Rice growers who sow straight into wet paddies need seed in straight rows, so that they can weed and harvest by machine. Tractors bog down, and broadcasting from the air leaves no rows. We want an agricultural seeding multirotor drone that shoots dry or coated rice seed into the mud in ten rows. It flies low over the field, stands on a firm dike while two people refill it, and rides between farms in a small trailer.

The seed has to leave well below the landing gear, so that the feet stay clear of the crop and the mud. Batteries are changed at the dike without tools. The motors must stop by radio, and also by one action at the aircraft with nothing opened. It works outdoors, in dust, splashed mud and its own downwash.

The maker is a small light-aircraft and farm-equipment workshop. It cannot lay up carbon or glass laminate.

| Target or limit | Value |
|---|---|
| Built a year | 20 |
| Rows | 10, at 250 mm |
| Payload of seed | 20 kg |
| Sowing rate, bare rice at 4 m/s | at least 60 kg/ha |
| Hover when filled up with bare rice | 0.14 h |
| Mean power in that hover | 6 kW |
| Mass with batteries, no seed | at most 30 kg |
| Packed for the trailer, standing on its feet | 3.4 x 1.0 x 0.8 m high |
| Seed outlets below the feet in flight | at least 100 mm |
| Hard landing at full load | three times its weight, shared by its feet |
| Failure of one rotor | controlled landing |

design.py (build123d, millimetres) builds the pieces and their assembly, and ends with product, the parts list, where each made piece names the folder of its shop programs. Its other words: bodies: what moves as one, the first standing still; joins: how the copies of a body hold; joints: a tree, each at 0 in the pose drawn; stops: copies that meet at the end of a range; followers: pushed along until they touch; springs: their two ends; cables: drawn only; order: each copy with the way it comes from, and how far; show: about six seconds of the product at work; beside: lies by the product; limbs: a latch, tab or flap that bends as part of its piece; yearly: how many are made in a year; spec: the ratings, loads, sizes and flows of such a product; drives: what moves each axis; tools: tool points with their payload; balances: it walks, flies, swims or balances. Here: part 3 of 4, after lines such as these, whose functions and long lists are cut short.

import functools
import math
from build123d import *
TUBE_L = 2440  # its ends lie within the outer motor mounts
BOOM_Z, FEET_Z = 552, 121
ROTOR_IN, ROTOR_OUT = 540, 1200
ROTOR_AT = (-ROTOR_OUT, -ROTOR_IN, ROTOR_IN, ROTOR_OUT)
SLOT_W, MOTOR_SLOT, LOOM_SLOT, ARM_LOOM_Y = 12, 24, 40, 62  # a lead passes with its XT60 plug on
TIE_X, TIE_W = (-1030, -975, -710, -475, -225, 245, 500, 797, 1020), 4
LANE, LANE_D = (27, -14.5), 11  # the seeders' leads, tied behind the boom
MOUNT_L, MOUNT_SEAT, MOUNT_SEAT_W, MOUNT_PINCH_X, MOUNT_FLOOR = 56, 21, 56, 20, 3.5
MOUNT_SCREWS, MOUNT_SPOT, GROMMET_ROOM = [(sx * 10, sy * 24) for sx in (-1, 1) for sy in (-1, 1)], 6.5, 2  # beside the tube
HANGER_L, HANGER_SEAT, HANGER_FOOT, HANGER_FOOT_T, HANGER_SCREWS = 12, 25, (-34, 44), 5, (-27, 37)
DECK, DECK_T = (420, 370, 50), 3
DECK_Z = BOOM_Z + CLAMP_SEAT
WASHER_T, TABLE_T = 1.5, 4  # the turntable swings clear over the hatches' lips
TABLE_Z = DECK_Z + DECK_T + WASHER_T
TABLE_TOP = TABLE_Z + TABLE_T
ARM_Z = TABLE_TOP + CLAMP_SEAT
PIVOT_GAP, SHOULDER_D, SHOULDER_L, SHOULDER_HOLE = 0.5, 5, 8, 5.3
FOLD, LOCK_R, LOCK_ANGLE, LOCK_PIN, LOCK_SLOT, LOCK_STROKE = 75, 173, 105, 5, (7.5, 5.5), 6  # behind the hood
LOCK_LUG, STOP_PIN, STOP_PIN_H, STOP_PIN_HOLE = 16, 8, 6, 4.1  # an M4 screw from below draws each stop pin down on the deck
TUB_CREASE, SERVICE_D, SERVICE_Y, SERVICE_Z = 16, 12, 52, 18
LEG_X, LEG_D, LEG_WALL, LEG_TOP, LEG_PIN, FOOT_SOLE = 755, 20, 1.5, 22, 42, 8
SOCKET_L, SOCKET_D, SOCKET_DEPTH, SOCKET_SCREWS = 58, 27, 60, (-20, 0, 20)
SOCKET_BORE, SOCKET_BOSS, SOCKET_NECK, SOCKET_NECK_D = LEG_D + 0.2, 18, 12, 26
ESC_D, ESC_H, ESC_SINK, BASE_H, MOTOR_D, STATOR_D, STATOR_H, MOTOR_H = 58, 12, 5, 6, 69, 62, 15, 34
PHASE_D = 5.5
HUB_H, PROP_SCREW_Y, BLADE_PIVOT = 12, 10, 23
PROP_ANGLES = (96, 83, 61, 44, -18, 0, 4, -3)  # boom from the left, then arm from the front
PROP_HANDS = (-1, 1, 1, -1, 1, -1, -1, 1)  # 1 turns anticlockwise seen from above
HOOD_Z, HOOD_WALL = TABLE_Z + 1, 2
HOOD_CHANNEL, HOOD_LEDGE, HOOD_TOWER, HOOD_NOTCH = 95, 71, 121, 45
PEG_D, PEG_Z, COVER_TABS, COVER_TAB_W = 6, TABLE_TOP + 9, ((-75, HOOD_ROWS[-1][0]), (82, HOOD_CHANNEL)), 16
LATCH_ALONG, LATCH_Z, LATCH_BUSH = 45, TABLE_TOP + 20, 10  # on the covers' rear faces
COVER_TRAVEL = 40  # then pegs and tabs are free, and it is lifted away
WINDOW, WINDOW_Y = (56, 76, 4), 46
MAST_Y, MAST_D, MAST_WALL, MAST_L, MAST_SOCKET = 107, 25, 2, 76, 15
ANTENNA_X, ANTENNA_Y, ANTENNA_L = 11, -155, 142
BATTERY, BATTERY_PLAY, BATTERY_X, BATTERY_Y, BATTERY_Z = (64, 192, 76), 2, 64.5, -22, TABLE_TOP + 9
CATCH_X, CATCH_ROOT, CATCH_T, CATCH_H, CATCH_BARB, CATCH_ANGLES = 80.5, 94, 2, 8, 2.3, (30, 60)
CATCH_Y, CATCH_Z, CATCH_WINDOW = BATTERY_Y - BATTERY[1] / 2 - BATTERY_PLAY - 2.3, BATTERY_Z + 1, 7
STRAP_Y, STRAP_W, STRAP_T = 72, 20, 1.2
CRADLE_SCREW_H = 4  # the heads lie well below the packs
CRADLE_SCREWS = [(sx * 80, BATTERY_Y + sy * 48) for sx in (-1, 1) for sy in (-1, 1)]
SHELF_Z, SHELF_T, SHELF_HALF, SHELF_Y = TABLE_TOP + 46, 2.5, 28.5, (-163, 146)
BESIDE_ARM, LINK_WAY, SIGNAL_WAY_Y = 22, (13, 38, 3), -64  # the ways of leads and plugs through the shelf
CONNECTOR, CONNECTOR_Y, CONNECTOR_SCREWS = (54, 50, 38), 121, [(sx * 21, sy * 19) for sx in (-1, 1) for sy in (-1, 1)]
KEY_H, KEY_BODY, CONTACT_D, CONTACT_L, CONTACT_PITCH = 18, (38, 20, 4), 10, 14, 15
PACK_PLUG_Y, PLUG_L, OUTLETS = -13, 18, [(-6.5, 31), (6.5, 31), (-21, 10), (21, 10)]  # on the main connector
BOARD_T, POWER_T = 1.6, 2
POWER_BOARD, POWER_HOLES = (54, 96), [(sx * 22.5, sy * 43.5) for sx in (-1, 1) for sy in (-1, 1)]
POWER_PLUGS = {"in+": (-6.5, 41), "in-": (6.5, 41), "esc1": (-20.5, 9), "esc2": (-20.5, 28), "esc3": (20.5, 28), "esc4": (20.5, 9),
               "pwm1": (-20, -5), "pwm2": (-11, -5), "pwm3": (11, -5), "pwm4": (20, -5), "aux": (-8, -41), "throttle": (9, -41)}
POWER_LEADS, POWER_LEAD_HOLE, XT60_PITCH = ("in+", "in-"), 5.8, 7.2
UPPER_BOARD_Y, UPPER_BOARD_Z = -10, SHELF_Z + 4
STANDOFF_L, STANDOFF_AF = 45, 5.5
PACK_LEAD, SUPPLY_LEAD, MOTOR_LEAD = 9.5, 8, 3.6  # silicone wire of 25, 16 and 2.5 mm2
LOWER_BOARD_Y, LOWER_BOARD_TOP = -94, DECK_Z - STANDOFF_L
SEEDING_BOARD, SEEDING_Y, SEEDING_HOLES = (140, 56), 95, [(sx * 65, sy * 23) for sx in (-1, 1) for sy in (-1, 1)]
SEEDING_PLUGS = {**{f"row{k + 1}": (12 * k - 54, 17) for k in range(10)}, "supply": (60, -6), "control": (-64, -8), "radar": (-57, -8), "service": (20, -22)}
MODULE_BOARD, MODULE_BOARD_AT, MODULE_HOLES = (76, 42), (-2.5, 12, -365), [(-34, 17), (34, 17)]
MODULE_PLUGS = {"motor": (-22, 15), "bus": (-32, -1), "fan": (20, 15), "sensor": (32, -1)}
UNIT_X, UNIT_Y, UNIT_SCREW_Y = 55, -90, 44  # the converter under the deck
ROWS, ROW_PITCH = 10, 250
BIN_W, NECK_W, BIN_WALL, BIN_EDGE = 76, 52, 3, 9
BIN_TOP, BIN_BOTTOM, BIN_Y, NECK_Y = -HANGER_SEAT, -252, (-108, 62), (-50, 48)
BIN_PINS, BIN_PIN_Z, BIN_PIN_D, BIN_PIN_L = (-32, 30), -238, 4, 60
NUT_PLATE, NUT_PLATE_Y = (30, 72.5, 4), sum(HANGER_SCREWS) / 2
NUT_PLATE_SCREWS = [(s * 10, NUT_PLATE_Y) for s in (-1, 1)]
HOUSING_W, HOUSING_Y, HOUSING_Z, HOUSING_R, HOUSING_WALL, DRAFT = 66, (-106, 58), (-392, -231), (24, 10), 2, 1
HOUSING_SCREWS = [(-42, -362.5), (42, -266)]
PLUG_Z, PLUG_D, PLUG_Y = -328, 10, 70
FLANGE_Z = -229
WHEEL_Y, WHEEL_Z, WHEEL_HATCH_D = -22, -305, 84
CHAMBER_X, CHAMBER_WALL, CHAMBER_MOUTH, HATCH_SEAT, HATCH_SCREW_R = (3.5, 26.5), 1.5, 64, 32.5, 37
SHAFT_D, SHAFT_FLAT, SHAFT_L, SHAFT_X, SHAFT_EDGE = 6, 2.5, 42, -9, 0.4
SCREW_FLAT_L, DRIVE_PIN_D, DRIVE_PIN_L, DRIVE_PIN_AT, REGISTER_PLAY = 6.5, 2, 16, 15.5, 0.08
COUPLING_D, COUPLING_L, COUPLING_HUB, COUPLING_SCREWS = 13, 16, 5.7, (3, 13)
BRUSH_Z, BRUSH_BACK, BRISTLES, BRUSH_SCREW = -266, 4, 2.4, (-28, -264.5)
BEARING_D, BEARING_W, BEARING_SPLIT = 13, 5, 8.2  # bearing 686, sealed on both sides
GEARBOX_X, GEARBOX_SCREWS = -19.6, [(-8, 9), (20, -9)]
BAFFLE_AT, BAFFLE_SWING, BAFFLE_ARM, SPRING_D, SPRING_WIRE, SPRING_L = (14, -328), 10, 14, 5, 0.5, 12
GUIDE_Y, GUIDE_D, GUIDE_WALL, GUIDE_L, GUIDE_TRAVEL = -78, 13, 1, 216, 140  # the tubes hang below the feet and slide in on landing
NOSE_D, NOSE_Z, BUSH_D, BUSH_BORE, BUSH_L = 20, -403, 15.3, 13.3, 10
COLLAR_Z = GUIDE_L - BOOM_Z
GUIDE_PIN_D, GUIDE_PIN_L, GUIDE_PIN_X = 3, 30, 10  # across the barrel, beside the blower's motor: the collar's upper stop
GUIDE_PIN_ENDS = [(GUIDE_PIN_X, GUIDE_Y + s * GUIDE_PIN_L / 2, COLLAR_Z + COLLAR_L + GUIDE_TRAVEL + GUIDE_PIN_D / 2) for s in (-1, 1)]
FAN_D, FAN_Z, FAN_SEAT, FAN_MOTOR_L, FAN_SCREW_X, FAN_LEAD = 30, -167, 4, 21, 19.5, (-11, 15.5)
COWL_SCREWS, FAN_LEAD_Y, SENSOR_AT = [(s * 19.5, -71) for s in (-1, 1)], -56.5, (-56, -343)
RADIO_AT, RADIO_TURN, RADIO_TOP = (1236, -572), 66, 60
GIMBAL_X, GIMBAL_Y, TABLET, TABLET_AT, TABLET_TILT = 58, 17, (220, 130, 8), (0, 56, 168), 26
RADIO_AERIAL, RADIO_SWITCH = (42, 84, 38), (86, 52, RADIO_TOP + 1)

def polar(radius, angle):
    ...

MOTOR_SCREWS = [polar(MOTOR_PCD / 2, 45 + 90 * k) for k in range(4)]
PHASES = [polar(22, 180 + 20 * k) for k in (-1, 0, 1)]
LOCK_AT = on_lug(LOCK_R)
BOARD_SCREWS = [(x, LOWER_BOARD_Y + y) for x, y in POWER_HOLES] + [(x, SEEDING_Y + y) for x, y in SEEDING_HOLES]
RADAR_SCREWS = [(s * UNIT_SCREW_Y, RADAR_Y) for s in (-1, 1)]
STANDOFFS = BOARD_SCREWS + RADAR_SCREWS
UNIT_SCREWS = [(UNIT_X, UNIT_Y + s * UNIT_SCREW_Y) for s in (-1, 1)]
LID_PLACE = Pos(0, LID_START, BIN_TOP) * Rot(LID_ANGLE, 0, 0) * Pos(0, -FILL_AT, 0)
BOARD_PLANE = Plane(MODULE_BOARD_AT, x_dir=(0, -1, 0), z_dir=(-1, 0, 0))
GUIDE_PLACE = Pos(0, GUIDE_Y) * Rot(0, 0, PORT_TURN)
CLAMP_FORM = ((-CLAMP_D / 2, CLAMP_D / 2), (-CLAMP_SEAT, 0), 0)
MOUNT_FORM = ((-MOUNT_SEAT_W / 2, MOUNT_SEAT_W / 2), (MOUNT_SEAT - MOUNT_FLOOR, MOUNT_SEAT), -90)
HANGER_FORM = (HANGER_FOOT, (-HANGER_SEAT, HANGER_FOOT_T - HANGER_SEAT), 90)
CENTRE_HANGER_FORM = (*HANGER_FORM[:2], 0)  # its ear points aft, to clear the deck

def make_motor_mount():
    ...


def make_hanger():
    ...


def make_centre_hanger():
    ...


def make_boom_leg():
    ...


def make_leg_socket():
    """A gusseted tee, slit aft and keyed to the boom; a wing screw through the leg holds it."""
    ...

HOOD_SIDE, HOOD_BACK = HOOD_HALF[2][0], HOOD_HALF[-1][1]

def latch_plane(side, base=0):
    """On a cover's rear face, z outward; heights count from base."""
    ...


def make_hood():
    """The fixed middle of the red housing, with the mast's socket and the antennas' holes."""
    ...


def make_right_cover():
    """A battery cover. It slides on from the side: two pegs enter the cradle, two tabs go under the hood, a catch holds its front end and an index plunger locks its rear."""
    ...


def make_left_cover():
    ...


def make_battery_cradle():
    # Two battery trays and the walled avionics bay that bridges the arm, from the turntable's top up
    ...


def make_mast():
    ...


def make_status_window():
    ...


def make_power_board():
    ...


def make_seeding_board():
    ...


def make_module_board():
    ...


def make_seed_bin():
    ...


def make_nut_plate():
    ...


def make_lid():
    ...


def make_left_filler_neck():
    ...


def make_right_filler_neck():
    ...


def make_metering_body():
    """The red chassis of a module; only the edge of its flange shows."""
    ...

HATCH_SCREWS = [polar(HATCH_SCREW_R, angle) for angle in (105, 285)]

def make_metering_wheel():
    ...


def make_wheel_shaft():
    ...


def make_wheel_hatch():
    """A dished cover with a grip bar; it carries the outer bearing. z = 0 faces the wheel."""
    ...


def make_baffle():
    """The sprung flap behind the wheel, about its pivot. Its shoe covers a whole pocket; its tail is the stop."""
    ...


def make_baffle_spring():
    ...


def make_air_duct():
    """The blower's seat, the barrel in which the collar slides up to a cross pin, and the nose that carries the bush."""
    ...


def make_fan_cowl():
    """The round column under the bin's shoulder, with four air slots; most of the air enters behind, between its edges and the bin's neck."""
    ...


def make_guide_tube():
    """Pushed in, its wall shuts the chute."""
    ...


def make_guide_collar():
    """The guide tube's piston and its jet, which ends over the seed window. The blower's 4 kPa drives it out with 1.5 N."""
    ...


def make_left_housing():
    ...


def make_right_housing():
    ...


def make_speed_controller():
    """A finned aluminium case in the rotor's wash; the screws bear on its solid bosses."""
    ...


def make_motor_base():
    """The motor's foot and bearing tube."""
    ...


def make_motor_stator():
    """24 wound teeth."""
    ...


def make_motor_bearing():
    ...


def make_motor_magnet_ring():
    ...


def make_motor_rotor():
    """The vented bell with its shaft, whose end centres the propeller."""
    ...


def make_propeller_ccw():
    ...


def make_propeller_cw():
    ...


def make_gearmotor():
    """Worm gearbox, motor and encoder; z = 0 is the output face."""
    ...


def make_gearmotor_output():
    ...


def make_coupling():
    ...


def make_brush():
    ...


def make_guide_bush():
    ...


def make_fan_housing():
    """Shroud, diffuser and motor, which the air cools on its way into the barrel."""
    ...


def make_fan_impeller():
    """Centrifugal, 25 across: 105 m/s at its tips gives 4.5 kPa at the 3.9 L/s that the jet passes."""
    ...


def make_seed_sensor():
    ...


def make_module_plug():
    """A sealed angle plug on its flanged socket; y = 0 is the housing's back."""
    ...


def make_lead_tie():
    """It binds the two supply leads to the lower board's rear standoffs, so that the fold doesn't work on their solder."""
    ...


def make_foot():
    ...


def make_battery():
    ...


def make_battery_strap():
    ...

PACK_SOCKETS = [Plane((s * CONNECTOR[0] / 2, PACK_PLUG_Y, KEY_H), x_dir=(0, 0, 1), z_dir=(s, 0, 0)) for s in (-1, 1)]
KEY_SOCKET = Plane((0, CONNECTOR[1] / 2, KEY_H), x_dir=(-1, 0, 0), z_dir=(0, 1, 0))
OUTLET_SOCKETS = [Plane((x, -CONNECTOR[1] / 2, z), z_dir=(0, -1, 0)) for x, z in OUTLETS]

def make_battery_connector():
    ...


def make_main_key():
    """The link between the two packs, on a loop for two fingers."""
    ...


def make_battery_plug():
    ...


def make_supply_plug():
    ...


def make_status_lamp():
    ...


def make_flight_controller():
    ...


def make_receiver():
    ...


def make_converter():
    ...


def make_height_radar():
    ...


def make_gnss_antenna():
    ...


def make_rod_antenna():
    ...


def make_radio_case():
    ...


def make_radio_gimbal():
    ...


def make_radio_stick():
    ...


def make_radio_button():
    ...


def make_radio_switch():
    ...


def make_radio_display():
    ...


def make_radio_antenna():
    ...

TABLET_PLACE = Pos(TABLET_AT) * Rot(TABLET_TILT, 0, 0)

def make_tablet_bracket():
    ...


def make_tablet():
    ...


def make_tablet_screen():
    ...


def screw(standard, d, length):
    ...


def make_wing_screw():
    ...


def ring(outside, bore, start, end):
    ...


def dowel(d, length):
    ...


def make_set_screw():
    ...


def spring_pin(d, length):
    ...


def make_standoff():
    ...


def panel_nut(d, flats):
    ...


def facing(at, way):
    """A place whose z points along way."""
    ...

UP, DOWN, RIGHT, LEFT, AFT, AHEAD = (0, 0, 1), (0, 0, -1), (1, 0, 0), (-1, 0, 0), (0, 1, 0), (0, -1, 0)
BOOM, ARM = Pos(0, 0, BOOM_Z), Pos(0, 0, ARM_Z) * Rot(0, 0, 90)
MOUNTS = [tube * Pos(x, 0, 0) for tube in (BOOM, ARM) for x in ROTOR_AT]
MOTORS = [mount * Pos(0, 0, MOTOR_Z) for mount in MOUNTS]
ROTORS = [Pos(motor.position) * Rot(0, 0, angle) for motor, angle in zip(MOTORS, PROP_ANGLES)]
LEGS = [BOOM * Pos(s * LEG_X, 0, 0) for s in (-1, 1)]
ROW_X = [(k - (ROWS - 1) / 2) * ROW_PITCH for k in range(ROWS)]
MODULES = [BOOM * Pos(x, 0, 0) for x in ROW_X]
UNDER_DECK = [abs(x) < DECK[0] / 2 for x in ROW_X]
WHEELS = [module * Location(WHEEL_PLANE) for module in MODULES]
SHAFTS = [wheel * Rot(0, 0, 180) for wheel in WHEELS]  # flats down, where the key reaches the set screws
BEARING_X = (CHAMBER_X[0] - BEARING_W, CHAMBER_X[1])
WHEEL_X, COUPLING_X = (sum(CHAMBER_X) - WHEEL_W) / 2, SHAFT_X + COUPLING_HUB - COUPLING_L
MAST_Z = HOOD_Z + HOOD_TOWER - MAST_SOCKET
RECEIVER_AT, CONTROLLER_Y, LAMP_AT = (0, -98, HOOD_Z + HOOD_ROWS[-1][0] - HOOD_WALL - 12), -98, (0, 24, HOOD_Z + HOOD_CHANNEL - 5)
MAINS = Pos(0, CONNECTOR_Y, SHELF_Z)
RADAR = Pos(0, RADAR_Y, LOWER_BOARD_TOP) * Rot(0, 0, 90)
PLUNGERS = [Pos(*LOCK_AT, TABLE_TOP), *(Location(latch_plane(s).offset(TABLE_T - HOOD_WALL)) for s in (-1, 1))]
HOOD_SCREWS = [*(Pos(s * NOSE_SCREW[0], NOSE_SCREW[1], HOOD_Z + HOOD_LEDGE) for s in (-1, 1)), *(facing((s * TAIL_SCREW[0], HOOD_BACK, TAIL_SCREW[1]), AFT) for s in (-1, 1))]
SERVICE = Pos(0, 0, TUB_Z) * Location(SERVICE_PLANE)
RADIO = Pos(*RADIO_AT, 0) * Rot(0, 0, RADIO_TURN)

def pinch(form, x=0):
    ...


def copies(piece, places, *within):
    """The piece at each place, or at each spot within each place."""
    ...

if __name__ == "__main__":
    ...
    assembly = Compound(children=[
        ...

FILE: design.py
        *copies(make_leg_socket(), LEGS),  # Leg socket
        *copies(screw("ISO4762", 3, 12), LEGS, *[pinch(CLAMP_FORM, x) for x in SOCKET_SCREWS]),  # Socket pinch screw
        *copies(make_wing_screw(), LEGS, facing((SOCKET_BOSS, 0, -LEG_PIN), RIGHT)),  # Wing screw
        *copies(make_boom_leg(), LEGS, Pos(0, 0, -LEG_TOP)),  # Boom leg
        *copies(make_foot(), LEGS, Pos(0, 0, FEET_Z - BOOM_Z)),  # Foot
        *copies(make_motor_mount(), MOUNTS),  # Motor mount
        *copies(screw("ISO4762", 3, 12), MOUNTS, *[pinch(MOUNT_FORM, s * MOUNT_PINCH_X) for s in (-1, 1)]),  # Mount pinch screw
        *copies(make_speed_controller(), MOUNTS, Pos(0, 0, MOUNT_SEAT)),  # Speed controller
        *copies(screw("ISO4762", 3, 12), MOUNTS, *[facing((x, y, MOUNT_SEAT - MOUNT_FLOOR), DOWN) for x, y in MOUNT_SCREWS]),  # Mount seat screw
        *copies(screw("ISO4762", 4, 12), MOUNTS, *[facing((x, y, MOUNT_SEAT + ESC_SINK), DOWN) for x, y in MOTOR_SCREWS]),  # Motor screw
        *copies(make_motor_base(), MOTORS),  # Motor base
        *copies(make_motor_stator(), MOTORS),  # Motor stator
        *copies(make_motor_bearing(), MOTORS, Pos(0, 0, 3), Pos(0, 0, 18)),  # Motor bearing
        *copies(make_motor_magnet_ring(), ROTORS),  # Motor magnet ring
        *copies(make_motor_rotor(), ROTORS),  # Motor rotor
        *copies(make_propeller_ccw(), [r for r, hand in zip(ROTORS, PROP_HANDS) if hand > 0], Pos(0, 0, MOTOR_H)),  # Propeller CCW
        *copies(make_propeller_cw(), [r for r, hand in zip(ROTORS, PROP_HANDS) if hand < 0], Pos(0, 0, MOTOR_H)),  # Propeller CW
        *copies(screw("ISO4762", 4, 20), ROTORS, *[Pos(0, s * PROP_SCREW_Y, MOTOR_H + HUB_H) for s in (-1, 1)]),  # Hub screw
        Pos(0, 0, TABLE_TOP) * make_battery_cradle(),  # Battery cradle-1
        *copies(screw("ISO10642", 3, 8), [Pos(x, y, TABLE_TOP + CRADLE_SCREW_H) for x, y in CRADLE_SCREWS]),  # Cradle screw
        *copies(ring(4, 3, -6, 0), HOOD_SCREWS, Pos(0, 0, -HOOD_WALL)),  # Cradle insert
        *copies(make_battery(), [Pos(s * BATTERY_X, BATTERY_Y, BATTERY_Z) for s in (-1, 1)]),  # Battery
        *copies(make_battery_strap(), [Pos(sx * BATTERY_X, BATTERY_Y + sy * STRAP_Y, BATTERY_Z) for sx in (-1, 1) for sy in (-1, 1)]),  # Strap
        MAINS * make_battery_connector(),  # Main connector-1
        *copies(screw("ISO7380", 3, 6), [MAINS * facing((x, y, -SHELF_T), DOWN) for x, y in CONNECTOR_SCREWS]),  # Connector screw
        MAINS * Location(KEY_SOCKET) * make_main_key(),  # Main key-1
        *copies(make_battery_plug(), [MAINS * Location(socket) for socket in PACK_SOCKETS]),  # Battery plug
        *copies(make_supply_plug(), [MAINS * Location(socket) for socket in OUTLET_SOCKETS]),  # Supply plug
        Pos(0, CONTROLLER_Y, SHELF_Z) * make_flight_controller(),  # Flight controller-1
        Pos(RECEIVER_AT) * make_receiver(),  # Receiver-1
        Pos(LAMP_AT) * make_status_lamp(),  # Status lamp-1
        *copies(make_power_board(), [Pos(0, UPPER_BOARD_Y, UPPER_BOARD_Z), Pos(0, LOWER_BOARD_Y, LOWER_BOARD_TOP - POWER_T)]),  # Power board
        *copies(screw("TAPPING", 2.9, 9.5), [Pos(x, UPPER_BOARD_Y + y, UPPER_BOARD_Z + POWER_T) for x, y in POWER_HOLES]),  # Shelf screw
        Pos(0, SEEDING_Y, LOWER_BOARD_TOP - BOARD_T) * make_seeding_board(),  # Seeding board-1
        *copies(make_standoff(), [Pos(x, y, DECK_Z) for x, y in STANDOFFS]),  # Standoff
        *copies(screw("ISO10642", 3, 8), [Pos(x, y, DECK_Z + DECK_T) for x, y in STANDOFFS]),  # Deck screw
        *copies(screw("ISO7380", 3, 6), [facing((x, y, LOWER_BOARD_TOP - (POWER_T if y < 0 else BOARD_T)), DOWN) for x, y in BOARD_SCREWS]),  # Standoff screw
        Pos(0, LOWER_BOARD_Y + POWER_HOLES[-1][1], LOWER_BOARD_TOP + 5) * make_lead_tie(),  # Lead tie-1
        Pos(UNIT_X, UNIT_Y, DECK_Z) * make_converter(),  # Converter-1
        RADAR * make_height_radar(),  # Height radar-1
        *copies(screw("ISO7380", 3, 6), [facing((x, y, DECK_Z - 3), DOWN) for x, y in UNIT_SCREWS]),  # Unit screw
        *copies(screw("ISO7380", 3, 6), [facing((x, y, LOWER_BOARD_TOP - 3), DOWN) for x, y in RADAR_SCREWS]),  # Unit screw
        Pos(0, 0, HOOD_Z) * make_hood(),  # Hood-1
        *copies(screw("ISO7380", 3, 6), HOOD_SCREWS),  # Hood screw
        Pos(0, 0, HOOD_Z) * make_left_cover(),  # Left cover-1
        Pos(0, 0, HOOD_Z) * make_right_cover(),  # Right cover-1
        *copies(ring(LATCH_BUSH, 8, -TABLE_T, 0), PLUNGERS[1:]),  # Cover insert
        Pos(0, WINDOW_Y, HOOD_Z + HOOD_CHANNEL) * make_status_window(),  # Status window-1
        Pos(0, MAST_Y, MAST_Z) * make_mast(),  # Mast-1
        Pos(0, MAST_Y, MAST_Z + MAST_L) * make_gnss_antenna(),  # GNSS antenna-1
        *copies(make_rod_antenna(), [Pos(s * ANTENNA_X, ANTENNA_Y, HOOD_Z + HOOD_LEDGE) for s in (-1, 1)]),  # Rod antenna
        *copies(panel_nut(6, 8), [Pos(s * ANTENNA_X, ANTENNA_Y, HOOD_Z + HOOD_LEDGE - HOOD_WALL) for s in (-1, 1)]),  # Antenna nut
        *copies(make_hanger(), [m for m, under in zip(MODULES, UNDER_DECK) if not under]),  # Hanger
        *copies(make_centre_hanger(), [m for m, under in zip(MODULES, UNDER_DECK) if under]),  # Centre hanger
        *copies(screw("ISO4762", 3, 12), [m * pinch(CENTRE_HANGER_FORM if under else HANGER_FORM) for m, under in zip(MODULES, UNDER_DECK)]),  # Hanger pinch screw
        *copies(screw("ISO4762", 4, 12), MODULES, *[Pos(0, y, BIN_TOP + HANGER_FOOT_T) for y in HANGER_SCREWS]),  # Bin screw
        *copies(make_seed_bin(), MODULES),  # Seed bin
        *copies(make_nut_plate(), MODULES, Pos(0, 0, BIN_TOP - BIN_WALL - NUT_PLATE[2])),  # Nut plate
        *copies(screw("ISO7380", 3, 6), MODULES, *[Pos(x, y, BIN_TOP) for x, y in NUT_PLATE_SCREWS]),  # Nut plate screw
        *copies(make_lid(), [m for m, under in zip(MODULES, UNDER_DECK) if not under], LID_PLACE),  # Lid
        MODULES[ROWS // 2 - 1] * LID_PLACE * make_left_filler_neck(),  # Left filler neck-1
        MODULES[ROWS // 2] * LID_PLACE * make_right_filler_neck(),  # Right filler neck-1
        *copies(spring_pin(BIN_PIN_D, BIN_PIN_L), MODULES, *[facing((-BIN_PIN_L / 2, y, BIN_PIN_Z), RIGHT) for y in BIN_PINS]),  # Bin pin
        *copies(make_metering_body(), MODULES),  # Metering body
        *copies(make_metering_wheel(), SHAFTS, Pos(0, 0, WHEEL_X)),  # Metering wheel
        *copies(make_wheel_shaft(), SHAFTS, Pos(0, 0, SHAFT_X)),  # Wheel shaft
        *copies(spring_pin(DRIVE_PIN_D, DRIVE_PIN_L), SHAFTS, facing((0, -DRIVE_PIN_L / 2, SHAFT_X + DRIVE_PIN_AT), AFT)),  # Drive pin
        *copies(make_brush(), MODULES),  # Brush
        *copies(screw("TAPPING", 2.2, 6.5), MODULES, facing((CHAMBER_X[0] - CHAMBER_WALL - 1, *BRUSH_SCREW), LEFT)),  # Brush screw
        *copies(ring(BEARING_D, BEARING_SPLIT + 0.1, 0, BEARING_W), WHEELS, *[Pos(0, 0, x) for x in BEARING_X]),  # Bearing outer ring
        *copies(ring(BEARING_SPLIT, SHAFT_D, 0, BEARING_W), WHEELS, *[Pos(0, 0, x) for x in BEARING_X]),  # Bearing inner ring
        *copies(make_coupling(), SHAFTS, Pos(0, 0, COUPLING_X)),  # Coupling
        *copies(make_set_screw(), SHAFTS, *[facing((0, SHAFT_FLAT + 4, COUPLING_X + z), AFT) for z in COUPLING_SCREWS]),  # Set screw

        *copies(make_gearmotor(), WHEELS, Pos(0, 0, GEARBOX_X)),  # Gearmotor
        *copies(make_gearmotor_output(), SHAFTS, Pos(0, 0, GEARBOX_X)),  # Gearmotor output
        *copies(screw("ISO10642", 3, 30), WHEELS, *[Pos(u, v, CHAMBER_X[0]) for u, v in GEARBOX_SCREWS]),  # Gearmotor screw
        *copies(make_wheel_hatch(), WHEELS, Pos(0, 0, CHAMBER_X[1])),  # Wheel hatch
        *copies(screw("TAPPING", 2.2, 6.5), WHEELS, *[Pos(u, v, HATCH_SEAT + 1.3) for u, v in HATCH_SCREWS]),  # Hatch screw
        *copies(make_baffle(), MODULES, Pos(WHEEL_X, *BAFFLE_AT)),  # Baffle
        *copies(dowel(3, 30), MODULES, facing((CHAMBER_X[0] - 4, *BAFFLE_AT), RIGHT)),  # Baffle pin
        *copies(make_baffle_spring(), MODULES, facing((sum(CHAMBER_X) / 2, BAFFLE_AT[0] + 2, BAFFLE_AT[1] + BAFFLE_ARM), AFT)),  # Baffle spring
        *copies(make_seed_sensor(), MODULES, facing((-7, *SENSOR_AT), LEFT)),  # Seed sensor
        *copies(make_air_duct(), MODULES),  # Air duct
        *copies(make_fan_housing(), MODULES, Pos(0, GUIDE_Y, FAN_Z)),  # Fan housing
        *copies(make_fan_impeller(), MODULES, Pos(0, GUIDE_Y, FAN_Z)),  # Fan impeller
        *copies(screw("TAPPING", 2.2, 6.5), MODULES, *[Pos(s * FAN_SCREW_X, GUIDE_Y, FAN_Z + FAN_SEAT + 1.5) for s in (-1, 1)]),  # Fan screw
        *copies(make_fan_cowl(), MODULES),  # Fan cowl
        *copies(screw("TAPPING", 2.9, 16), MODULES, *[facing((*at, FLANGE_Z - 4), DOWN) for at in COWL_SCREWS]),  # Cowl screw
        *copies(dowel(GUIDE_PIN_D, GUIDE_PIN_L), MODULES, facing(GUIDE_PIN_ENDS[0], AFT)),  # Guide stop pin
        *copies(make_guide_collar(), MODULES, GUIDE_PLACE * Pos(0, 0, COLLAR_Z)),  # Guide collar
        *copies(make_guide_tube(), MODULES, GUIDE_PLACE * Pos(0, 0, COLLAR_Z - GUIDE_L)),  # Guide tube
        *copies(make_guide_bush(), MODULES, Pos(0, GUIDE_Y, NOSE_Z + 1)),  # Guide bush
        *copies(make_module_board(), MODULES, Location(BOARD_PLANE)),  # Module board
        *copies(screw("TAPPING", 2.9, 9.5), MODULES, *[Location(BOARD_PLANE) * Pos(x, y, BOARD_T) for x, y in MODULE_HOLES]),  # Board screw
        *copies(make_module_plug(), MODULES, Pos(0, HOUSING_Y[1], PLUG_Z)),  # Module plug
        *copies(make_left_housing(), MODULES),  # Left housing
        *copies(make_right_housing(), MODULES),  # Right housing
        *copies(screw("TAPPING", 2.9, 9.5), MODULES, *[facing((s * HOUSING_W / 2, y, z), (s, 0, 0)) for s in (-1, 1) for y, z in HOUSING_SCREWS]),  # Housing screw
        RADIO * make_radio_case(),  # Radio case-1
        *copies(make_radio_gimbal(), [RADIO * Pos(s * GIMBAL_X, GIMBAL_Y, RADIO_TOP) for s in (-1, 1)]),  # Radio gimbal
        *copies(make_radio_stick(), [RADIO * Pos(s * GIMBAL_X, GIMBAL_Y, RADIO_TOP) for s in (-1, 1)]),  # Radio stick
        *copies(make_radio_button(), [RADIO * Pos(s * GIMBAL_X, -20, RADIO_TOP) for s in (-1, 1)]),  # Radio button
        *copies(make_radio_switch(), [RADIO * Pos(s * RADIO_SWITCH[0], *RADIO_SWITCH[1:]) for s in (-1, 1)]),  # Radio switch
        RADIO * Pos(0, -39, RADIO_TOP) * make_radio_display(),  # Radio display-1
        *copies(make_radio_antenna(), [RADIO * Pos(s * RADIO_AERIAL[0], *RADIO_AERIAL[1:]) for s in (-1, 1)]),  # Radio antenna
        RADIO * make_tablet_bracket(),  # Tablet bracket-1
        RADIO * TABLET_PLACE * make_tablet(),  # Tablet-1
        RADIO * TABLET_PLACE * Pos(0, 0, TABLET[2] - 1) * make_tablet_screen(),  # Tablet screen-1
    ])


# ======== Pieces ========

BLACK, WHITE, RED = "#17181a plastic", "#e4ebf1 plastic", "#e4201c plastic"
BLACK_ALLOY, RED_ALLOY = "#1a1a1c anodised aluminium", "#8c1426 anodised aluminium"
ALLOY, SPAR_ALLOY = "aluminium 6061-T6", "aluminium 7075-T6"


def made(material, finish, *pieces):
    return {name: {"folder": name.lower().replace(" ", "_"), "material": material, "finish": finish} for name in pieces}


def standard(size, finish, *pieces):
    return {name: {"bought": size, "finish": finish} for name in pieces}


def unit(name, finish, grams, **more):
    return {"bought": name, "finish": finish, "grams": grams, **more}


def thread(d, pitch, start, end, male=False):
    return {"male": male, "d": d, "pitch": pitch, "from": start, "to": end}


MOTOR = "brushless outer-rotor motor 6215, 170 KV, 44.4 V, 1800 W, sensorless"
GEARMOTOR = "worm gear motor 24 V 8 W, 150:1, 40 rpm, 0.6 N m, suppressed, with Hall encoder"
FAN = "brushless fan motor 24 V 60 W, 80000 rpm, with 30 mm centrifugal blower, 4.5 kPa at 4 L/s, driver and Hall sensor"
PLUNGER = "spring index plunger M8x1 with rest position, 5 mm taper-tipped pin, stainless"
ISOLATOR = "keyed anti-spark series connector 60 V, 250 A lasting and 500 A for 10 s, with Hall current sensor and latching pull-out key"
TRANSMITTER = "2.4 GHz two-stick radio transmitter with motor stop switch, bracket and 8 inch tablet"

# Every machine screw and set screw goes in with medium thread lock; wing, hood and tub screws have a locking patch.
PIECES = {
    **made(SPAR_ALLOY, BLACK_ALLOY, "Boom", "Arm", "Blade leg", "Boom leg", "Guide tube"),
    **made(ALLOY, BLACK_ALLOY, "Deck", "Tube clamp", "Turntable", "Pivot ring", "Leg socket", "Motor mount", "Hanger", "Centre hanger", "Nut plate", "Guide collar"),
    **made("PA12", BLACK, "Deck rim", "Deck hatch", "Bulkhead", "Battery cradle"),
    **made("PA12", RED, "Hood", "Left cover", "Right cover", "Lid", "Left filler neck", "Right filler neck", "Metering body"),
    **made("PA12", WHITE, "Metering wheel", "Wheel hatch", "Baffle", "Air duct", "Fan cowl"),
    **made("ASA", WHITE, "Tub", "Left housing", "Right housing"),
    **made("HDPE", WHITE, "Seed bin"),
    **made("PVC", WHITE, "Mast"),
    **made("acrylic", "white plastic", "Status window"),
    **made("acetal (POM)", "white plastic", "Thrust washer"),
    **made("stainless steel 304", "stainless steel", "Wheel shaft", "Baffle spring"),
    **made("FR4", "green plastic", "Power board", "Seeding board", "Module board"),
    **standard("ISO4762 M3x12", "stainless steel", "Clamp pinch screw", "Leg screw", "Socket pinch screw", "Mount pinch screw", "Mount seat screw", "Hanger pinch screw"),
    **standard("ISO4762 M4x12", "stainless steel", "Motor screw", "Bin screw"),
    **standard("ISO7380 M4x5", "stainless steel", "Key screw"),
    **standard("ISO4762 M4x20", "stainless steel", "Hub screw"),
    **standard("ISO10642 M3x10", "stainless steel", "Clamp seat screw"),
    **standard("ISO10642 M3x8", "stainless steel", "Cradle screw", "Deck screw"),
    **standard("ISO10642 M3x30", "stainless steel", "Gearmotor screw"),
    **standard("ISO7380 M3x6", "stainless steel", "Standoff screw", "Unit screw", "Hood screw", "Rim screw", "Nut plate screw", "Bulkhead screw", "Connector screw", "Blade screw"),
    **standard("ISO7380 M3x25", "stainless steel", "Tub screw"),
    **standard("ISO4026 M3x4", "stainless steel", "Set screw"),
    **standard("TAPPING 2.9x9.5", "stainless steel", "Shelf screw", "Board screw", "Housing screw"),
    **standard("TAPPING 2.9x16", "stainless steel", "Cowl screw"),
    **standard("TAPPING 2.2x6.5", "stainless steel", "Hatch screw", "Brush screw", "Fan screw"),
    **standard("INSERT M3x6", "brass", "Cradle insert"),
    **standard("ISO7380 M4x8", "stainless steel", "Stop screw"),
    **standard("ISO2338 3x30", "stainless steel", "Baffle pin"),
    **standard("BEARING 686", "stainless steel", "Bearing outer ring", "Bearing inner ring"),
    "Bin pin": unit("slotted spring pin ISO 8752, 4 x 60, stainless", "stainless steel", 3.6),
    "Drive pin": unit("slotted spring pin ISO 8752, 2 x 16, stainless", "stainless steel", 0.3),
    "Guide stop pin": unit("hardened dowel pin ISO 8734, 3 x 30, stainless C1", "stainless steel", 1.7),
    "Stop pin": unit("round spacer 8 x 6, tapped M4, stainless", "stainless steel", 1.9, threads=[thread(4, 0.7, (0, 0, 0), (0, 0, STOP_PIN_H))]),
    "Pivot screw": unit("socket shoulder screw 5 x 8, M4, stainless", "stainless steel", 4, threads=[thread(4, 0.7, (0, 0, -SHOULDER_L), (0, 0, -SHOULDER_L - 8), True)]),
    "Disc spring stack": unit("seven disc spring washers DIN 2093 A10 in series on a 0.5 shim, stainless: 5.75 free, 310 N at 4.5", "stainless steel", 1.8),
    "Coupling": unit("Oldham coupling 13 x 16, bores 6, 1.2 N m", "aluminium", 4, threads=[thread(3, 0.5, (0, COUPLING_D / 2, z), (0, SHAFT_D / 2, z)) for z in COUPLING_SCREWS]),
    "Brush": unit("strip brush 25 mm with end tab, 4 mm back, 9 mm nylon bristles", BLACK, 2),
    "Guide bush": unit("slit dry-running polymer bush for a 13 mm shaft, 10 long", "grey plastic", 0.6, material="acetal (POM)"),
    "Wing screw": unit("wing screw M4 x 35, stainless", BLACK, 7, threads=[thread(4, 0.7, (0, 0, 0), (0, 0, -35), True)]),
    "Standoff": unit("hexagon standoff M3 x 45, tapped at both ends", RED_ALLOY, 4, material=ALLOY,
                     threads=[thread(3, 0.5, (0, 0, 0), (0, 0, -8)), thread(3, 0.5, (0, 0, -STANDOFF_L), (0, 0, 8 - STANDOFF_L))]),
    "Tube plug": unit("rubber end plug for a 35 mm bore", "black rubber", 10, material="rubber EPDM"),
    "Grommet": unit("oval cable grommet for a 12 x 24 slot", "black rubber", 0.3, material="rubber EPDM"),
    "Loom grommet": unit("oval cable grommet for a 12 x 40 slot", "black rubber", 0.4, material="rubber EPDM"),
    "Cable tie": unit("double-loop cable tie 4 mm, UV-stable", BLACK, 1, material="PA6"),
    "Lead tie": unit("cable tie 4 mm", BLACK, 1, material="PA6"),
    "Service socket": unit("sealed M12 panel socket with lead and angled cap", BLACK, 16, threads=[thread(SERVICE_D, 1, (0, 0, 0), (0, 0, -6), True)]),
    "Service nut": unit("panel nut M12x1", BLACK, 1, threads=[thread(SERVICE_D, 1, (0, 0, 0), (0, 0, -2.5))]),
    "Foot": unit("rubber ferrule foot for 20 mm tube", "black rubber", 42, material="rubber EPDM"),
    "Plunger body": unit(PLUNGER, "stainless steel", 8, threads=[thread(8, 1, (0, 0, 0), (0, 0, -TABLE_T), True)]),
    "Cover insert": unit("knurled heat-set insert M8x1, 4 long", "brass", 1, threads=[thread(8, 1, (0, 0, 0), (0, 0, -TABLE_T))]),
    "Plunger pin": unit(PLUNGER, "stainless steel", 10),
    "Speed controller": unit("round under-motor ESC in a sealed aluminium case, 12S 60 A, PWM input, with leads and XT60 plug", BLACK_ALLOY, 70,
                             threads=[thread(3, 0.5, (x, y, 0), (x, y, ESC_H - 2)) for x, y in MOUNT_SCREWS]),
    "Motor base": unit(MOTOR, RED_ALLOY, 50, threads=[thread(4, 0.7, (x, y, 0), (x, y, BASE_H)) for x, y in MOTOR_SCREWS]),
    "Motor stator": unit(MOTOR, "copper", 175),
    "Motor bearing": unit(MOTOR, "steel", 4),
    "Motor magnet ring": unit(MOTOR, "black paint", 75),
    "Motor rotor": unit(MOTOR, RED_ALLOY, 55, threads=[thread(4, 0.7, (0, s * PROP_SCREW_Y, MOTOR_H), (0, s * PROP_SCREW_Y, MOTOR_H - 9)) for s in (-1, 1)]),
    "Propeller CCW": unit("carbon folding propeller 24 x 8, CCW", "#2b2b2b plastic", 95),
    "Propeller CW": unit("carbon folding propeller 24 x 8, CW", "#2b2b2b plastic", 95),
    "Battery": unit("high-density lithium polymer battery 6S 22.2 V 22 Ah, 10C lasting and 20C for 10 s, with protection board and thermistor", "#303238 plastic", 2100),
    "Battery plug": unit("keyed two-pole plug, 10 mm contacts, 250 A", "yellow plastic", 35),
    "Supply plug": unit("shrouded 8 mm plug, keyed by pole, 150 A lasting and 300 A for 10 s", BLACK, 8),
    "Strap": unit("hook-and-loop strap 20 mm", "black fabric", 7, material="fabric"),
    "Main connector": unit(ISOLATOR, "yellow plastic", 170, threads=[thread(3, 0.5, (x, y, 0), (x, y, 5)) for x, y in CONNECTOR_SCREWS]),
    "Main key": unit(ISOLATOR, RED, 45),
    "Status lamp": unit("sealed status LED module, 5 V 0.5 W", "white plastic", 4),
    "Flight controller": unit("flight controller with IMU, barometer, eight PWM outputs and 60 V power module, 5 W", BLACK, 85),
    "Receiver": unit("2.4 GHz radio receiver and data link, 5 V 1 W", BLACK, 25),
    "GNSS antenna": unit("GNSS receiver with compass in a radome, 5 V 0.5 W", RED, 35),
    "Rod antenna": unit("2.4 GHz rod antenna on an SMA bulkhead", BLACK, 14, threads=[thread(6, 0.7, (0, 0, 0), (0, 0, -10), True)]),  # 1/4-36 UNS
    "Antenna nut": unit("SMA bulkhead nut", "brass", 0.5, threads=[thread(6, 0.7, (0, 0, 0), (0, 0, -2.5))]),
    "Converter": unit("cased quarter-brick DC-DC converter 48 V to 24 V 30 A", "aluminium", 220),
    "Height radar": unit("24 GHz radar altimeter, 24 V 2 W, CAN", BLACK, 95),
    "Gearmotor": unit(GEARMOTOR, "zinc steel", 105, threads=[thread(3, 0.5, (u, v, 0), (u, v, -9)) for u, v in GEARBOX_SCREWS]),
    "Gearmotor output": unit(GEARMOTOR, "steel", 5),
    "Fan housing": unit(FAN, BLACK, 20),
    "Fan impeller": unit(FAN, BLACK, 4),
    "Seed sensor": unit("reflective infrared sensor 6 mm, 3.3 V", BLACK, 2),
    "Module plug": unit("sealed M8 4-pin angle plug and flanged socket, 4 A", BLACK, 10),
    "Radio case": unit(TRANSMITTER, RED, 640),
    "Radio gimbal": unit(TRANSMITTER, BLACK, 20),
    "Radio stick": unit(TRANSMITTER, "aluminium", 3),
    "Radio button": unit(TRANSMITTER, "aluminium", 1),
    "Radio switch": unit(TRANSMITTER, "steel", 2),
    "Radio display": unit(TRANSMITTER, BLACK, 20),
    "Radio antenna": unit(TRANSMITTER, BLACK, 12),
    "Tablet bracket": unit(TRANSMITTER, "white plastic", 60),
    "Tablet": unit(TRANSMITTER, "white plastic", 260),
    "Tablet screen": unit(TRANSMITTER, "#7d95a3 plastic", 50),
}


# ======== Bodies, joints and joins ========

def some(piece, count, start=0):
    return [f"{piece}-{start + k + 1}" for k in range(count)]


def of(k, *pieces):
    """The copies that belong to module or rotor k; (piece, n) where each has n of them."""
    return [name for p in pieces for name in (some(p[0], p[1], k * p[1]) if isinstance(p, tuple) else some(p, 1, k))]


def alike(names):
    return [f"{name}-{names[:k + 1].count(name)}" for k, name in enumerate(names)]


def point(place, at=(0, 0, 0)):
    return [round(v, 3) for v in (place * Pos(at)).position]


def joint(name, kind, on, at, axis, **more):
    return {"name": name, "type": kind, "on": on, "moves": name, "at": at, "axis": axis, **more}


def stop(name, at, *between):
    return {"joint": name, "at": at, "between": between}


EACH_ROW, EACH_ROTOR = range(ROWS), range(len(ROTORS))
HANGERS = alike(["Centre hanger" if under else "Hanger" for under in UNDER_DECK])
CAPS = alike([f"{'Left' if x < 0 else 'Right'} filler neck" if under else "Lid" for x, under in zip(ROW_X, UNDER_DECK)])
PROPELLERS = alike(["Propeller CCW" if hand > 0 else "Propeller CW" for hand in PROP_HANDS])
CARRIER = ["boom"] * len(ROTOR_AT) + ["arm"] * len(ROTOR_AT)
RADIO_PARTS = ["Radio case-1", "Radio display-1", "Tablet bracket-1", "Tablet-1", "Tablet screen-1",
               *of(0, *[(f"Radio {piece}", 2) for piece in ("gimbal", "stick", "button", "switch", "antenna")])]
# With its pinch screw slack, a module slides as far as the next fitting on either side.
ROW_TRAVEL = [((-12, "Motor mount-1"), (87, "Cable tie-1")), ((-92, "Cable tie-2"), (62, "Leg socket-1")), ((-55, "Wing screw-1"), (22, "Motor mount-2")),
              ((-92, "Cable tie-4"), (142, "Cable tie-5")), ((-7, "Tub-1"), (4, "Tub-1")), ((-4, "Tub-1"), (7, "Tub-1")), ((-122, "Cable tie-6"), (102, "Motor mount-3")),
              ((-22, "Motor mount-3"), (72, "Leg socket-2")), ((-45, "Wing screw-2"), (137, "Cable tie-9")), ((-97, "Cable tie-9"), (12, "Motor mount-4"))]
# Before the frame folds, each propeller is laid along its tube.
PARKED = {f"rotor {k + 1}": PROP_HANDS[k] * ((90 if CARRIER[k] == "arm" else 0) - PROP_ANGLES[k]) % 180 for k in EACH_ROTOR}

BODIES = {
    "boom": [],
    "arm": ["Arm-1", "Turntable-1", "Plunger body-1", "Battery cradle-1", "Main connector-1", "Flight controller-1", "Receiver-1", "Power board-1", "Loom grommet-2",
            "Hood-1", "Status window-1", "Status lamp-1", "Mast-1", "GNSS antenna-1", *some("Tube plug", 2, 2), *some("Tube clamp", 4, 2), *some("Clamp pinch screw", 8, 4),
            *some("Clamp seat screw", 8, 8), *some("Key screw", 8, 8),
            *of(0, ("Blade leg", 2), ("Leg screw", 8), ("Blade screw", 4), ("Cradle screw", 4), ("Cradle insert", 4), ("Battery", 2), ("Battery plug", 2), ("Supply plug", 4), ("Strap", 4),
                ("Shelf screw", 4), ("Connector screw", 4), ("Hood screw", 4), ("Rod antenna", 2), ("Antenna nut", 2))],
    "fold lock": ["Plunger pin-1"],
    "main key": ["Main key-1"],
}
JOINTS = [
    {**joint("fold", "hinge", "boom", (0, 0, TABLE_Z), UP, range=(0, FOLD), after={"fold lock": LOCK_STROKE, **PARKED}, holds_by=("Plunger pin-1", "Deck-1")), "moves": "arm"},
    joint("fold lock", "slide", "arm", (*LOCK_AT, TABLE_TOP), UP, range=(0, LOCK_STROKE), holds_by=("Plunger body-1", "Plunger pin-1")),  # its own spring keeps it in
    joint("main key", "slide", "arm", point(MAINS, KEY_SOCKET.origin), AFT, range=(0, CONTACT_L), comes_out=True, holds_by=("Main connector-1", "Main key-1")),
]
STOPS = [stop("fold", 0, "Turntable-1", "Stop pin-1"), stop("fold", FOLD, "Turntable-1", "Stop pin-2"), stop("main key", 0, "Main key-1", "Main connector-1")]
DRIVES, SPRINGS, LIMBS, FOLLOWERS = [], [], [], []
COVERS = [("Left cover", LEFT, 1), ("Right cover", RIGHT, 2)]  # with its way out and its plunger
for piece, way, k in COVERS:
    cover, lock, catch = piece.lower(), f"{piece.lower()} lock", f"{piece.lower()} catch"
    BODIES[cover], BODIES[lock] = [f"{piece}-1", f"Cover insert-{k}", *of(k, "Plunger body")], of(k, "Plunger pin")
    JOINTS += [joint(cover, "slide", "arm", (way[0] * HOOD_SIDE, BATTERY_Y, PEG_Z), way, range=(0, COVER_TRAVEL), comes_out=True, after={lock: LOCK_STROKE}, holds_by=(*of(k, "Plunger pin"), "Battery cradle-1")),
               joint(lock, "slide", cover, point(PLUNGERS[k]), tuple(latch_plane(way[0]).z_dir), range=(0, LOCK_STROKE), holds_by=of(k, "Plunger body", "Plunger pin"))]
    STOPS.append(stop(cover, 0, f"{piece}-1", "Battery cradle-1"))
    low, high = sorted(way[0] * x for x in (CATCH_X - CATCH_WINDOW, CATCH_ROOT))
    LIMBS.append({"name": catch, "of": f"{piece}-1", "at": (way[0] * CATCH_ROOT, CATCH_Y - CATCH_T / 2, CATCH_Z + CATCH_H / 2), "axis": (0, 0, way[0]), "range": (0, 9),
                  "box": [(low, CATCH_Y - CATCH_T - 0.3, CATCH_Z - HOOD_Z - 1), (high, CATCH_Y + CATCH_BARB + 0.3, CATCH_Z + CATCH_H - HOOD_Z + 1)]})
    FOLLOWERS.append({"joint": catch, "between": (catch, "Battery cradle-1"), "toward": -1})
JOINS = [
    *[(clamp, "Boom-1", "clamp") for clamp in some("Tube clamp", 2) + some("Leg socket", 2)],
    *[(clamp, "Arm-1", "clamp") for clamp in some("Tube clamp", 4, 2)],
    *[(plug, f"Motor mount-{k}", "press") for plug, k in zip(some("Tube plug", 4), (1, 4, 5, 8))],
    *[(tie, "Boom-1", "tie") for tie in some("Cable tie", len(TIE_X))],
    ("Lead tie-1", "Standoff-2", "tie"), ("Lead tie-1", "Standoff-4", "tie"),
    ("Loom grommet-1", "Boom-1", "snap"), ("Loom grommet-2", "Arm-1", "snap"),
    *[(hatch, "Deck-1", "snap") for hatch in some("Deck hatch", 4)],
    *[(plug, "Main connector-1", "press") for plug in some("Battery plug", 2) + some("Supply plug", 4)],  # sprung contacts, pulled by hand
    *[(*of(k, "Foot", "Boom leg"), "press") for k in (0, 1)],
    *[(insert, "Battery cradle-1", "press") for insert in some("Cradle insert", 4)],  # knurled and set hot
    *[(f"Cover insert-{k}", f"{piece}-1", "press") for piece, _, k in COVERS],
    *[(strap, held, "tie") for k in (0, 1) for strap in of(k, ("Strap", 2)) for held in (f"Battery-{k + 1}", "Battery cradle-1")],
    ("Flight controller-1", "Battery cradle-1", "glue"), ("Receiver-1", "Hood-1", "glue"), ("Status lamp-1", "Status window-1", "glue"),  # acrylic foam tape
    ("Status window-1", "Hood-1", "glue"), ("Mast-1", "Hood-1", "glue"), ("GNSS antenna-1", "Mast-1", "glue"),
]

for k in EACH_ROTOR:
    rotor = f"rotor {k + 1}"
    BODIES[CARRIER[k]] += of(k, "Motor mount", ("Mount pinch screw", 2), ("Mount seat screw", 4), "Grommet", "Speed controller", ("Motor screw", 4), "Motor base", "Motor stator", ("Motor bearing", 2))
    BODIES[rotor] = [*of(k, "Motor rotor", "Motor magnet ring", ("Hub screw", 2)), PROPELLERS[k]]
    JOINTS.append(joint(rotor, "hinge", CARRIER[k], point(MOTORS[k]), (0, 0, PROP_HANDS[k])))
    JOINS += [(f"{piece}-{k + 1}", f"{CARRIER[k].title()}-1", how) for piece, how in (("Motor mount", "clamp"), ("Grommet", "snap"))]
    DRIVES.append({"joint": rotor, "by": of(k, "Motor stator", "Motor magnet ring"), "rated": 1.8, "peak": 3, "speed": 30600})

for k in EACH_ROW:
    row, wheel, fan, guide, baffle = (f"{name} {k + 1}" for name in ("module", "metering wheel", "duct fan", "guide tube", "baffle"))
    body, bin_, duct = of(k, "Metering body", "Seed bin", "Air duct")
    BODIES[row] = [HANGERS[k], CAPS[k], body, bin_, duct, *of(
        k, "Hanger pinch screw", ("Bin screw", 2), "Nut plate", ("Nut plate screw", 2), ("Bin pin", 2), ("Bearing outer ring", 2), "Gearmotor", ("Gearmotor screw", 2), "Wheel hatch",
        ("Hatch screw", 2), "Baffle pin", "Baffle spring", "Seed sensor", "Fan housing", "Fan cowl", ("Cowl screw", 2), "Module board", ("Board screw", 2), "Module plug",
        "Brush", "Brush screw", ("Fan screw", 2), "Guide bush", "Guide stop pin", "Left housing", "Right housing", ("Housing screw", 4))]
    BODIES[wheel] = of(k, "Wheel shaft", "Drive pin", "Metering wheel", "Coupling", ("Set screw", 2), "Gearmotor output", ("Bearing inner ring", 2))
    BODIES[fan], BODIES[guide], BODIES[baffle] = of(k, "Fan impeller"), of(k, "Guide collar", "Guide tube"), of(k, "Baffle")
    JOINTS += [
        joint(row, "slide", "boom", point(MODULES[k]), RIGHT, range=[at for at, _ in ROW_TRAVEL[k]], holds_by=(HANGERS[k], "Boom-1")),
        joint(wheel, "hinge", row, point(WHEELS[k]), RIGHT),
        joint(fan, "hinge", row, point(MODULES[k], (0, GUIDE_Y, FAN_Z)), UP),
        joint(guide, "slide", row, point(MODULES[k], (0, GUIDE_Y, COLLAR_Z)), UP, range=(0, GUIDE_TRAVEL), holds_by="load"),  # the ground pushes it in on landing
        joint(baffle, "hinge", row, point(MODULES[k], (sum(CHAMBER_X) / 2, *BAFFLE_AT)), LEFT, range=(0, BAFFLE_SWING)),
    ]
    STOPS += [*[stop(row, at, HANGERS[k] if "Cable tie" in fitting else bin_, fitting) for at, fitting in ROW_TRAVEL[k]],
              stop(guide, 0, *of(k, "Guide collar", "Air duct")), stop(guide, GUIDE_TRAVEL, *of(k, "Guide collar", "Guide stop pin")),
              *[stop(baffle, at, *of(k, "Baffle", "Metering body")) for at in (0, BAFFLE_SWING)]]
    DRIVES += [{"joint": wheel, "by": of(k, "Gearmotor", "Gearmotor output"), "rated": 0.6, "peak": 1.2, "speed": 240},
               {"joint": fan, "by": of(k, "Fan housing", "Fan impeller"), "rated": 0.005, "peak": 0.008, "speed": 480000}]
    seats = [point(MODULES[k], (sum(CHAMBER_X) / 2, BAFFLE_AT[0] + 2 + y, BAFFLE_AT[1] + BAFFLE_ARM)) for y in (SPRING_L, 0)]
    SPRINGS.append({"copy": f"Baffle spring-{k + 1}", "from": (row, seats[0]), "to": (baffle, seats[1])})
    JOINS += [(CAPS[k], bin_, "snap"), (f"Baffle pin-{k + 1}", body, "glue"), (f"Seed sensor-{k + 1}", body, "glue"), (f"Guide bush-{k + 1}", duct, "snap"), (f"Guide stop pin-{k + 1}", duct, "glue"),
              (*of(k, "Guide tube", "Guide collar"), "glue"), (*of(k, "Drive pin", "Wheel shaft"), "press"), *[(pin, body, "press") for pin in of(k, ("Bin pin", 2))],
              *[(outer, seat, "press") for outer, seat in zip(of(k, ("Bearing outer ring", 2)), of(k, "Metering body", "Wheel hatch"))]]


# ======== Cables ========

def cable(d, finish, *runs):
    """Runs are (body, place, corner, ...); each corner is rounded to a little over three diameters."""
    corners = [(body, (place * Pos(at)).position) for body, place, *ats in runs for at in ats]
    ways = [(b[1] - a[1]).normalized() for a, b in zip(corners, corners[1:])]
    through = [(*corners[0], ways[0])]
    for (body, at), before, after in zip(corners[1:], ways, ways[1:]):
        reach = 3.1 * d * math.tan(math.radians(before.get_angle(after)) / 2)
        through += [(body, at - before * reach, before), (body, at + after * reach, after)]
    through.append((*corners[-1], ways[-1]))
    apart = [p for p, q in zip(through[1:], through[2:]) if min((q[1] - p[1]).length, (p[1] - through[0][1]).length) > 1]
    return {"d": d, "finish": finish, "through": [(body, [round(v, 2) for v in at], [round(v, 4) for v in way]) for body, at, way in (through[0], *apart, through[-1])]}


def rise(plugs, name, board_y, board_top, to_z):
    """From a connector on a level board straight up."""
    x, y = plugs[name]
    return [(x, board_y + y, board_top), (x, board_y + y, to_z)]


def upper(name, to_z, pin=0):
    return rise(POWER_PLUGS, name, UPPER_BOARD_Y + pin, UPPER_BOARD_Z + POWER_T, to_z)


def lower(name, to_z, pin=0):
    return rise(POWER_PLUGS, name, LOWER_BOARD_Y + pin, LOWER_BOARD_TOP, to_z)


def seeding(name, to_z=BOOM_Z):
    return rise(SEEDING_PLUGS, name, SEEDING_Y, LOWER_BOARD_TOP, to_z)


def module_plug(name, out):
    return [tuple(BOARD_PLANE.from_local_coords((*MODULE_PLUGS[name], z))) for z in (BOARD_T, out)]


HERE, SHEATH, PLUS = Pos(), "black rubber", "red rubber"
PACK_BACK, OUTLET_END = BATTERY_Y + BATTERY[1] / 2, CONNECTOR_Y - CONNECTOR[1] / 2 - PLUG_L
CONTROLLER_BACK, CONTROLLER_TOP, UNDER_ROOF, IN_PIVOT = CONTROLLER_Y + 28, SHELF_Z + 22, SHELF_Z + 41, DECK_Z + DECK_T
CABLES = [
    *[cable(PACK_LEAD, PLUS if s != level else SHEATH, ("arm", MAINS * Pos(0, 0, KEY_H + level * CONTACT_PITCH / 2), (s * 84, PACK_BACK - CONNECTOR_Y, 0), (s * 84, PACK_PLUG_Y, 0),
                                                        (s * (CONNECTOR[0] / 2 + PLUG_L), PACK_PLUG_Y, 0))) for s in (-1, 1) for level in (-1, 1)],
    *[cable(SUPPLY_LEAD, finish, ("arm", HERE, *upper(pole, SHELF_Z + z), (x, OUTLET_END, SHELF_Z + z))) for finish, pole, (x, z) in zip((PLUS, SHEATH), POWER_LEADS, OUTLETS)],
    # The leads through the pivot cross its middle between the two tubes, so that the fold only bends them.
    *[cable(SUPPLY_LEAD, finish, ("arm", HERE, (x, OUTLET_END, SHELF_Z + z), (x, OUTLET_END - 13.5, SHELF_Z + z), (s * 23.5, 30, TABLE_TOP + 13), (s * 10, 12, IN_PIVOT + 2)),
            ("boom", HERE, (s * 6.5, -12, IN_PIVOT - 2), *lower(pole, DECK_Z - 17)[::-1])) for finish, pole, (x, z), s in zip((PLUS, SHEATH), POWER_LEADS, OUTLETS[2:], (-1, 1))],
    # From the flight controller: throttle lines and supply, the seeding board's serial link, the current sensor
    *[cable(3.5, SHEATH, ("arm", HERE, *upper(name, SHELF_Z + 19), (POWER_PLUGS[name][0], CONTROLLER_BACK, SHELF_Z + 19))) for name in ("aux", "throttle")],
    cable(3, SHEATH, ("arm", HERE, (16, CONTROLLER_BACK - 4, CONTROLLER_TOP), (16, CONTROLLER_BACK - 4, UNDER_ROOF), (26, -40, UNDER_ROOF), (26, 43, UNDER_ROOF), (26, 43, ARM_Z + 13),
                      (24, 12, TABLE_TOP + 14), (20, 0, IN_PIVOT)), ("boom", HERE, (16, -30, DECK_Z - 5), *lower("throttle", DECK_Z - 5)[::-1])),
    cable(3.5, SHEATH, ("arm", HERE, (-8, CONTROLLER_BACK - 11, CONTROLLER_TOP), (-8, CONTROLLER_BACK - 11, UNDER_ROOF - 6), (-24, SIGNAL_WAY_Y, UNDER_ROOF - 6), (-24, SIGNAL_WAY_Y, ARM_Z),
                        (-23, -22, TABLE_TOP + 9), (-20, -4, IN_PIVOT)), ("boom", HERE, (-17, 30, DECK_Z - 7), *seeding("control", DECK_Z - 8)[::-1])),
    cable(2, SHEATH, ("arm", HERE, (-17, CONTROLLER_BACK - 3, CONTROLLER_TOP), (-17, CONTROLLER_BACK - 3, UNDER_ROOF), (-27, -50, UNDER_ROOF - 3), (-27, 55, UNDER_ROOF - 3),
                      (-21, OUTLET_END, UNDER_ROOF - 10), (-21, OUTLET_END + PLUG_L, UNDER_ROOF - 10))),
    # Receiver, status lamp and GNSS antenna, on the fixed hood
    cable(4, SHEATH, ("arm", HERE, (0, CONTROLLER_Y, CONTROLLER_TOP), RECEIVER_AT)),
    cable(2, SHEATH, ("arm", HERE, (6, CONTROLLER_BACK - 4, CONTROLLER_TOP), (6, CONTROLLER_BACK - 4, LAMP_AT[2] + 1.5), (6, LAMP_AT[1] - 10, LAMP_AT[2] + 1.5))),
    cable(3, SHEATH, ("arm", HERE, (0, CONTROLLER_BACK - 4, CONTROLLER_TOP), *[(x, y, UNDER_ROOF) for x, y in ((0, CONTROLLER_BACK - 4), (-23, -20), (-23, 75), (0, MAST_Y))], (0, MAST_Y, MAST_Z + MAST_L - 10))),
    *[cable(1.8, SHEATH, ("arm", HERE, *[(s * ANTENNA_X, y, z) for y, z in ((RECEIVER_AT[1] - 12, RECEIVER_AT[2] + 4), (-131, RECEIVER_AT[2] + 4), (-131, SHELF_Z + 4), (ANTENNA_Y, SHELF_Z + 4),
                                                                            (ANTENNA_Y, HOOD_Z + HOOD_LEDGE - 10))])) for s in (-1, 1)],
    # In the tub: service socket, converter and radar
    cable(2.8, SHEATH, ("boom", HERE, *seeding("service")), ("boom", BOOM, (35, *LANE), (160, *LANE)), ("boom", SERVICE, (0, 18, -7.5), (0, 4.5, -7.5))),
    cable(5, SHEATH, ("boom", HERE, *lower("aux", DECK_Z - 20), (12, UNIT_Y - 24, DECK_Z - 20), (UNIT_X - 23, UNIT_Y - 24, DECK_Z - 20))),
    cable(7, SHEATH, ("boom", HERE, *[(UNIT_X, y, z) for y, z in ((UNIT_Y + 26, DECK_Z - 26), (UNIT_Y + 26, BOOM_Z - 28), (32, BOOM_Z - 28), (57, BOOM_Z))], *seeding("supply")[::-1])),
    cable(3.5, SHEATH, ("boom", RADAR, (-11, UNIT_SCREW_Y - 6, -10), (-11, 57, -10), (14, 57, BOOM_Z - LOWER_BOARD_TOP)), ("boom", HERE, *seeding("radar")[::-1])),
]
for k, x in enumerate(ROTOR_AT):  # plus, minus and throttle line of each controller
    side, far = math.copysign(1, x), abs(x) == ROTOR_OUT
    for d, finish, socket, s in ((MOTOR_LEAD, PLUS, "esc", 1), (MOTOR_LEAD, SHEATH, "esc", -1), (2, SHEATH, "pwm", 0)):
        name, pin, aside = f"{socket}{k + 1}", -s * XT60_PITCH / 2, s * MOTOR_LEAD / 2
        in_slot, lane = side * ((3.5 if far else 11.5) + 3 * (s == 0)), -9 if far else -4
        to_controller = [(x + 3 * (s == 0), aside, lane), (x + 3 * (s == 0), aside, MOUNT_SEAT)]
        high, low = SHELF_Z + (38 if far else 32), BOOM_Z + (14 if far else 8)
        CABLES += [cable(d, finish, ("boom", HERE, *lower(name, low, pin)), ("boom", BOOM, (in_slot, -32, aside), (in_slot, aside, aside), *to_controller)),
                   cable(d, finish, ("arm", HERE, *upper(name, high, pin), (aside, ARM_LOOM_Y + in_slot, high), (aside, ARM_LOOM_Y + in_slot, ARM_Z + lane)),
                         ("arm", ARM, *[(along_arm, -across, z) for along_arm, across, z in to_controller]))]
for k in EACH_ROTOR:  # the three phases plug straight down into the controller
    CABLES += [cable(PHASE_D, SHEATH, (CARRIER[k], MOTORS[k], (x, y, 0), (x, y, BASE_H + 1))) for x, y in PHASES]
for k in EACH_ROW:
    row, module, side = f"module {k + 1}", MODULES[k], math.copysign(1, ROW_X[k])
    y, z = (at + off for at, off in zip(LANE, polar(3.45, 72 * k)))
    if UNDER_DECK[k]:  # it drops through the tub's window
        leaves, slack = side * 95, [(-side * 8, PLUG_Y, -18), (0, PLUG_Y, -70), (side * 20, PLUG_Y, -150), (0, PLUG_Y, -240)]
    else:  # it leaves the last tie inboard of its module, and hangs in a loop behind the bin
        tie = side * max(side * x for x in TIE_X if side * x < side * ROW_X[k])
        leaves, slack = tie + side * 10, [(-side * 32, PLUG_Y, -52), (side * 30, PLUG_Y, -84), (-side * 26, PLUG_Y, -200), (0, PLUG_Y, -240)]
    CABLES += [
        cable(4, SHEATH, ("boom", HERE, *seeding(f"row{k + 1}")), ("boom", BOOM, (0.6 * SEEDING_PLUGS[f"row{k + 1}"][0], y, z), (leaves, y, z)), (row, module, *slack, (0, PLUG_Y, PLUG_Z + 26))),
        cable(2.5, SHEATH, (row, module, *module_plug("bus", 16), (-18.5, HOUSING_Y[1] - 9, PLUG_Z), (-4.5, HOUSING_Y[1] - 9, PLUG_Z))),
        cable(2.5, SHEATH, (row, module, *module_plug("motor", 25), (-27.5, 34, WHEEL_Z - 9.3))),
        cable(2.5, SHEATH, (row, module, *module_plug("fan", 12), (-12, FAN_LEAD_Y, -318), (0, FAN_LEAD_Y, -262), (0, FAN_LEAD_Y, FLANGE_Z + 16),
                            *[(FAN_LEAD[0], GUIDE_Y + FAN_LEAD[1], FAN_Z + z) for z in (-16, FAN_SEAT)])),
        cable(2, SHEATH, (row, module, *module_plug("sensor", 19), (-21.5, *SENSOR_AT), (-12, *SENSOR_AT))),
    ]


# ======== Order of assembly ========

def put(names, way=UP, travel=40):
    return {"put": [names] if isinstance(names, str) else names, "from": way, "travel": travel}


def aside(name, first, steps, way, travel):
    """A group that is built aside, and the step that puts it in."""
    return [{"group": name, "steps": [{"put": [first]}, *steps]}, put("@" + name, way, travel)]

def along(tube_way, at):
    """The way and travel of what is threaded onto a tube from its nearer end."""
    return [math.copysign(v, at) for v in tube_way], TUBE_L / 2 - abs(at) + 50
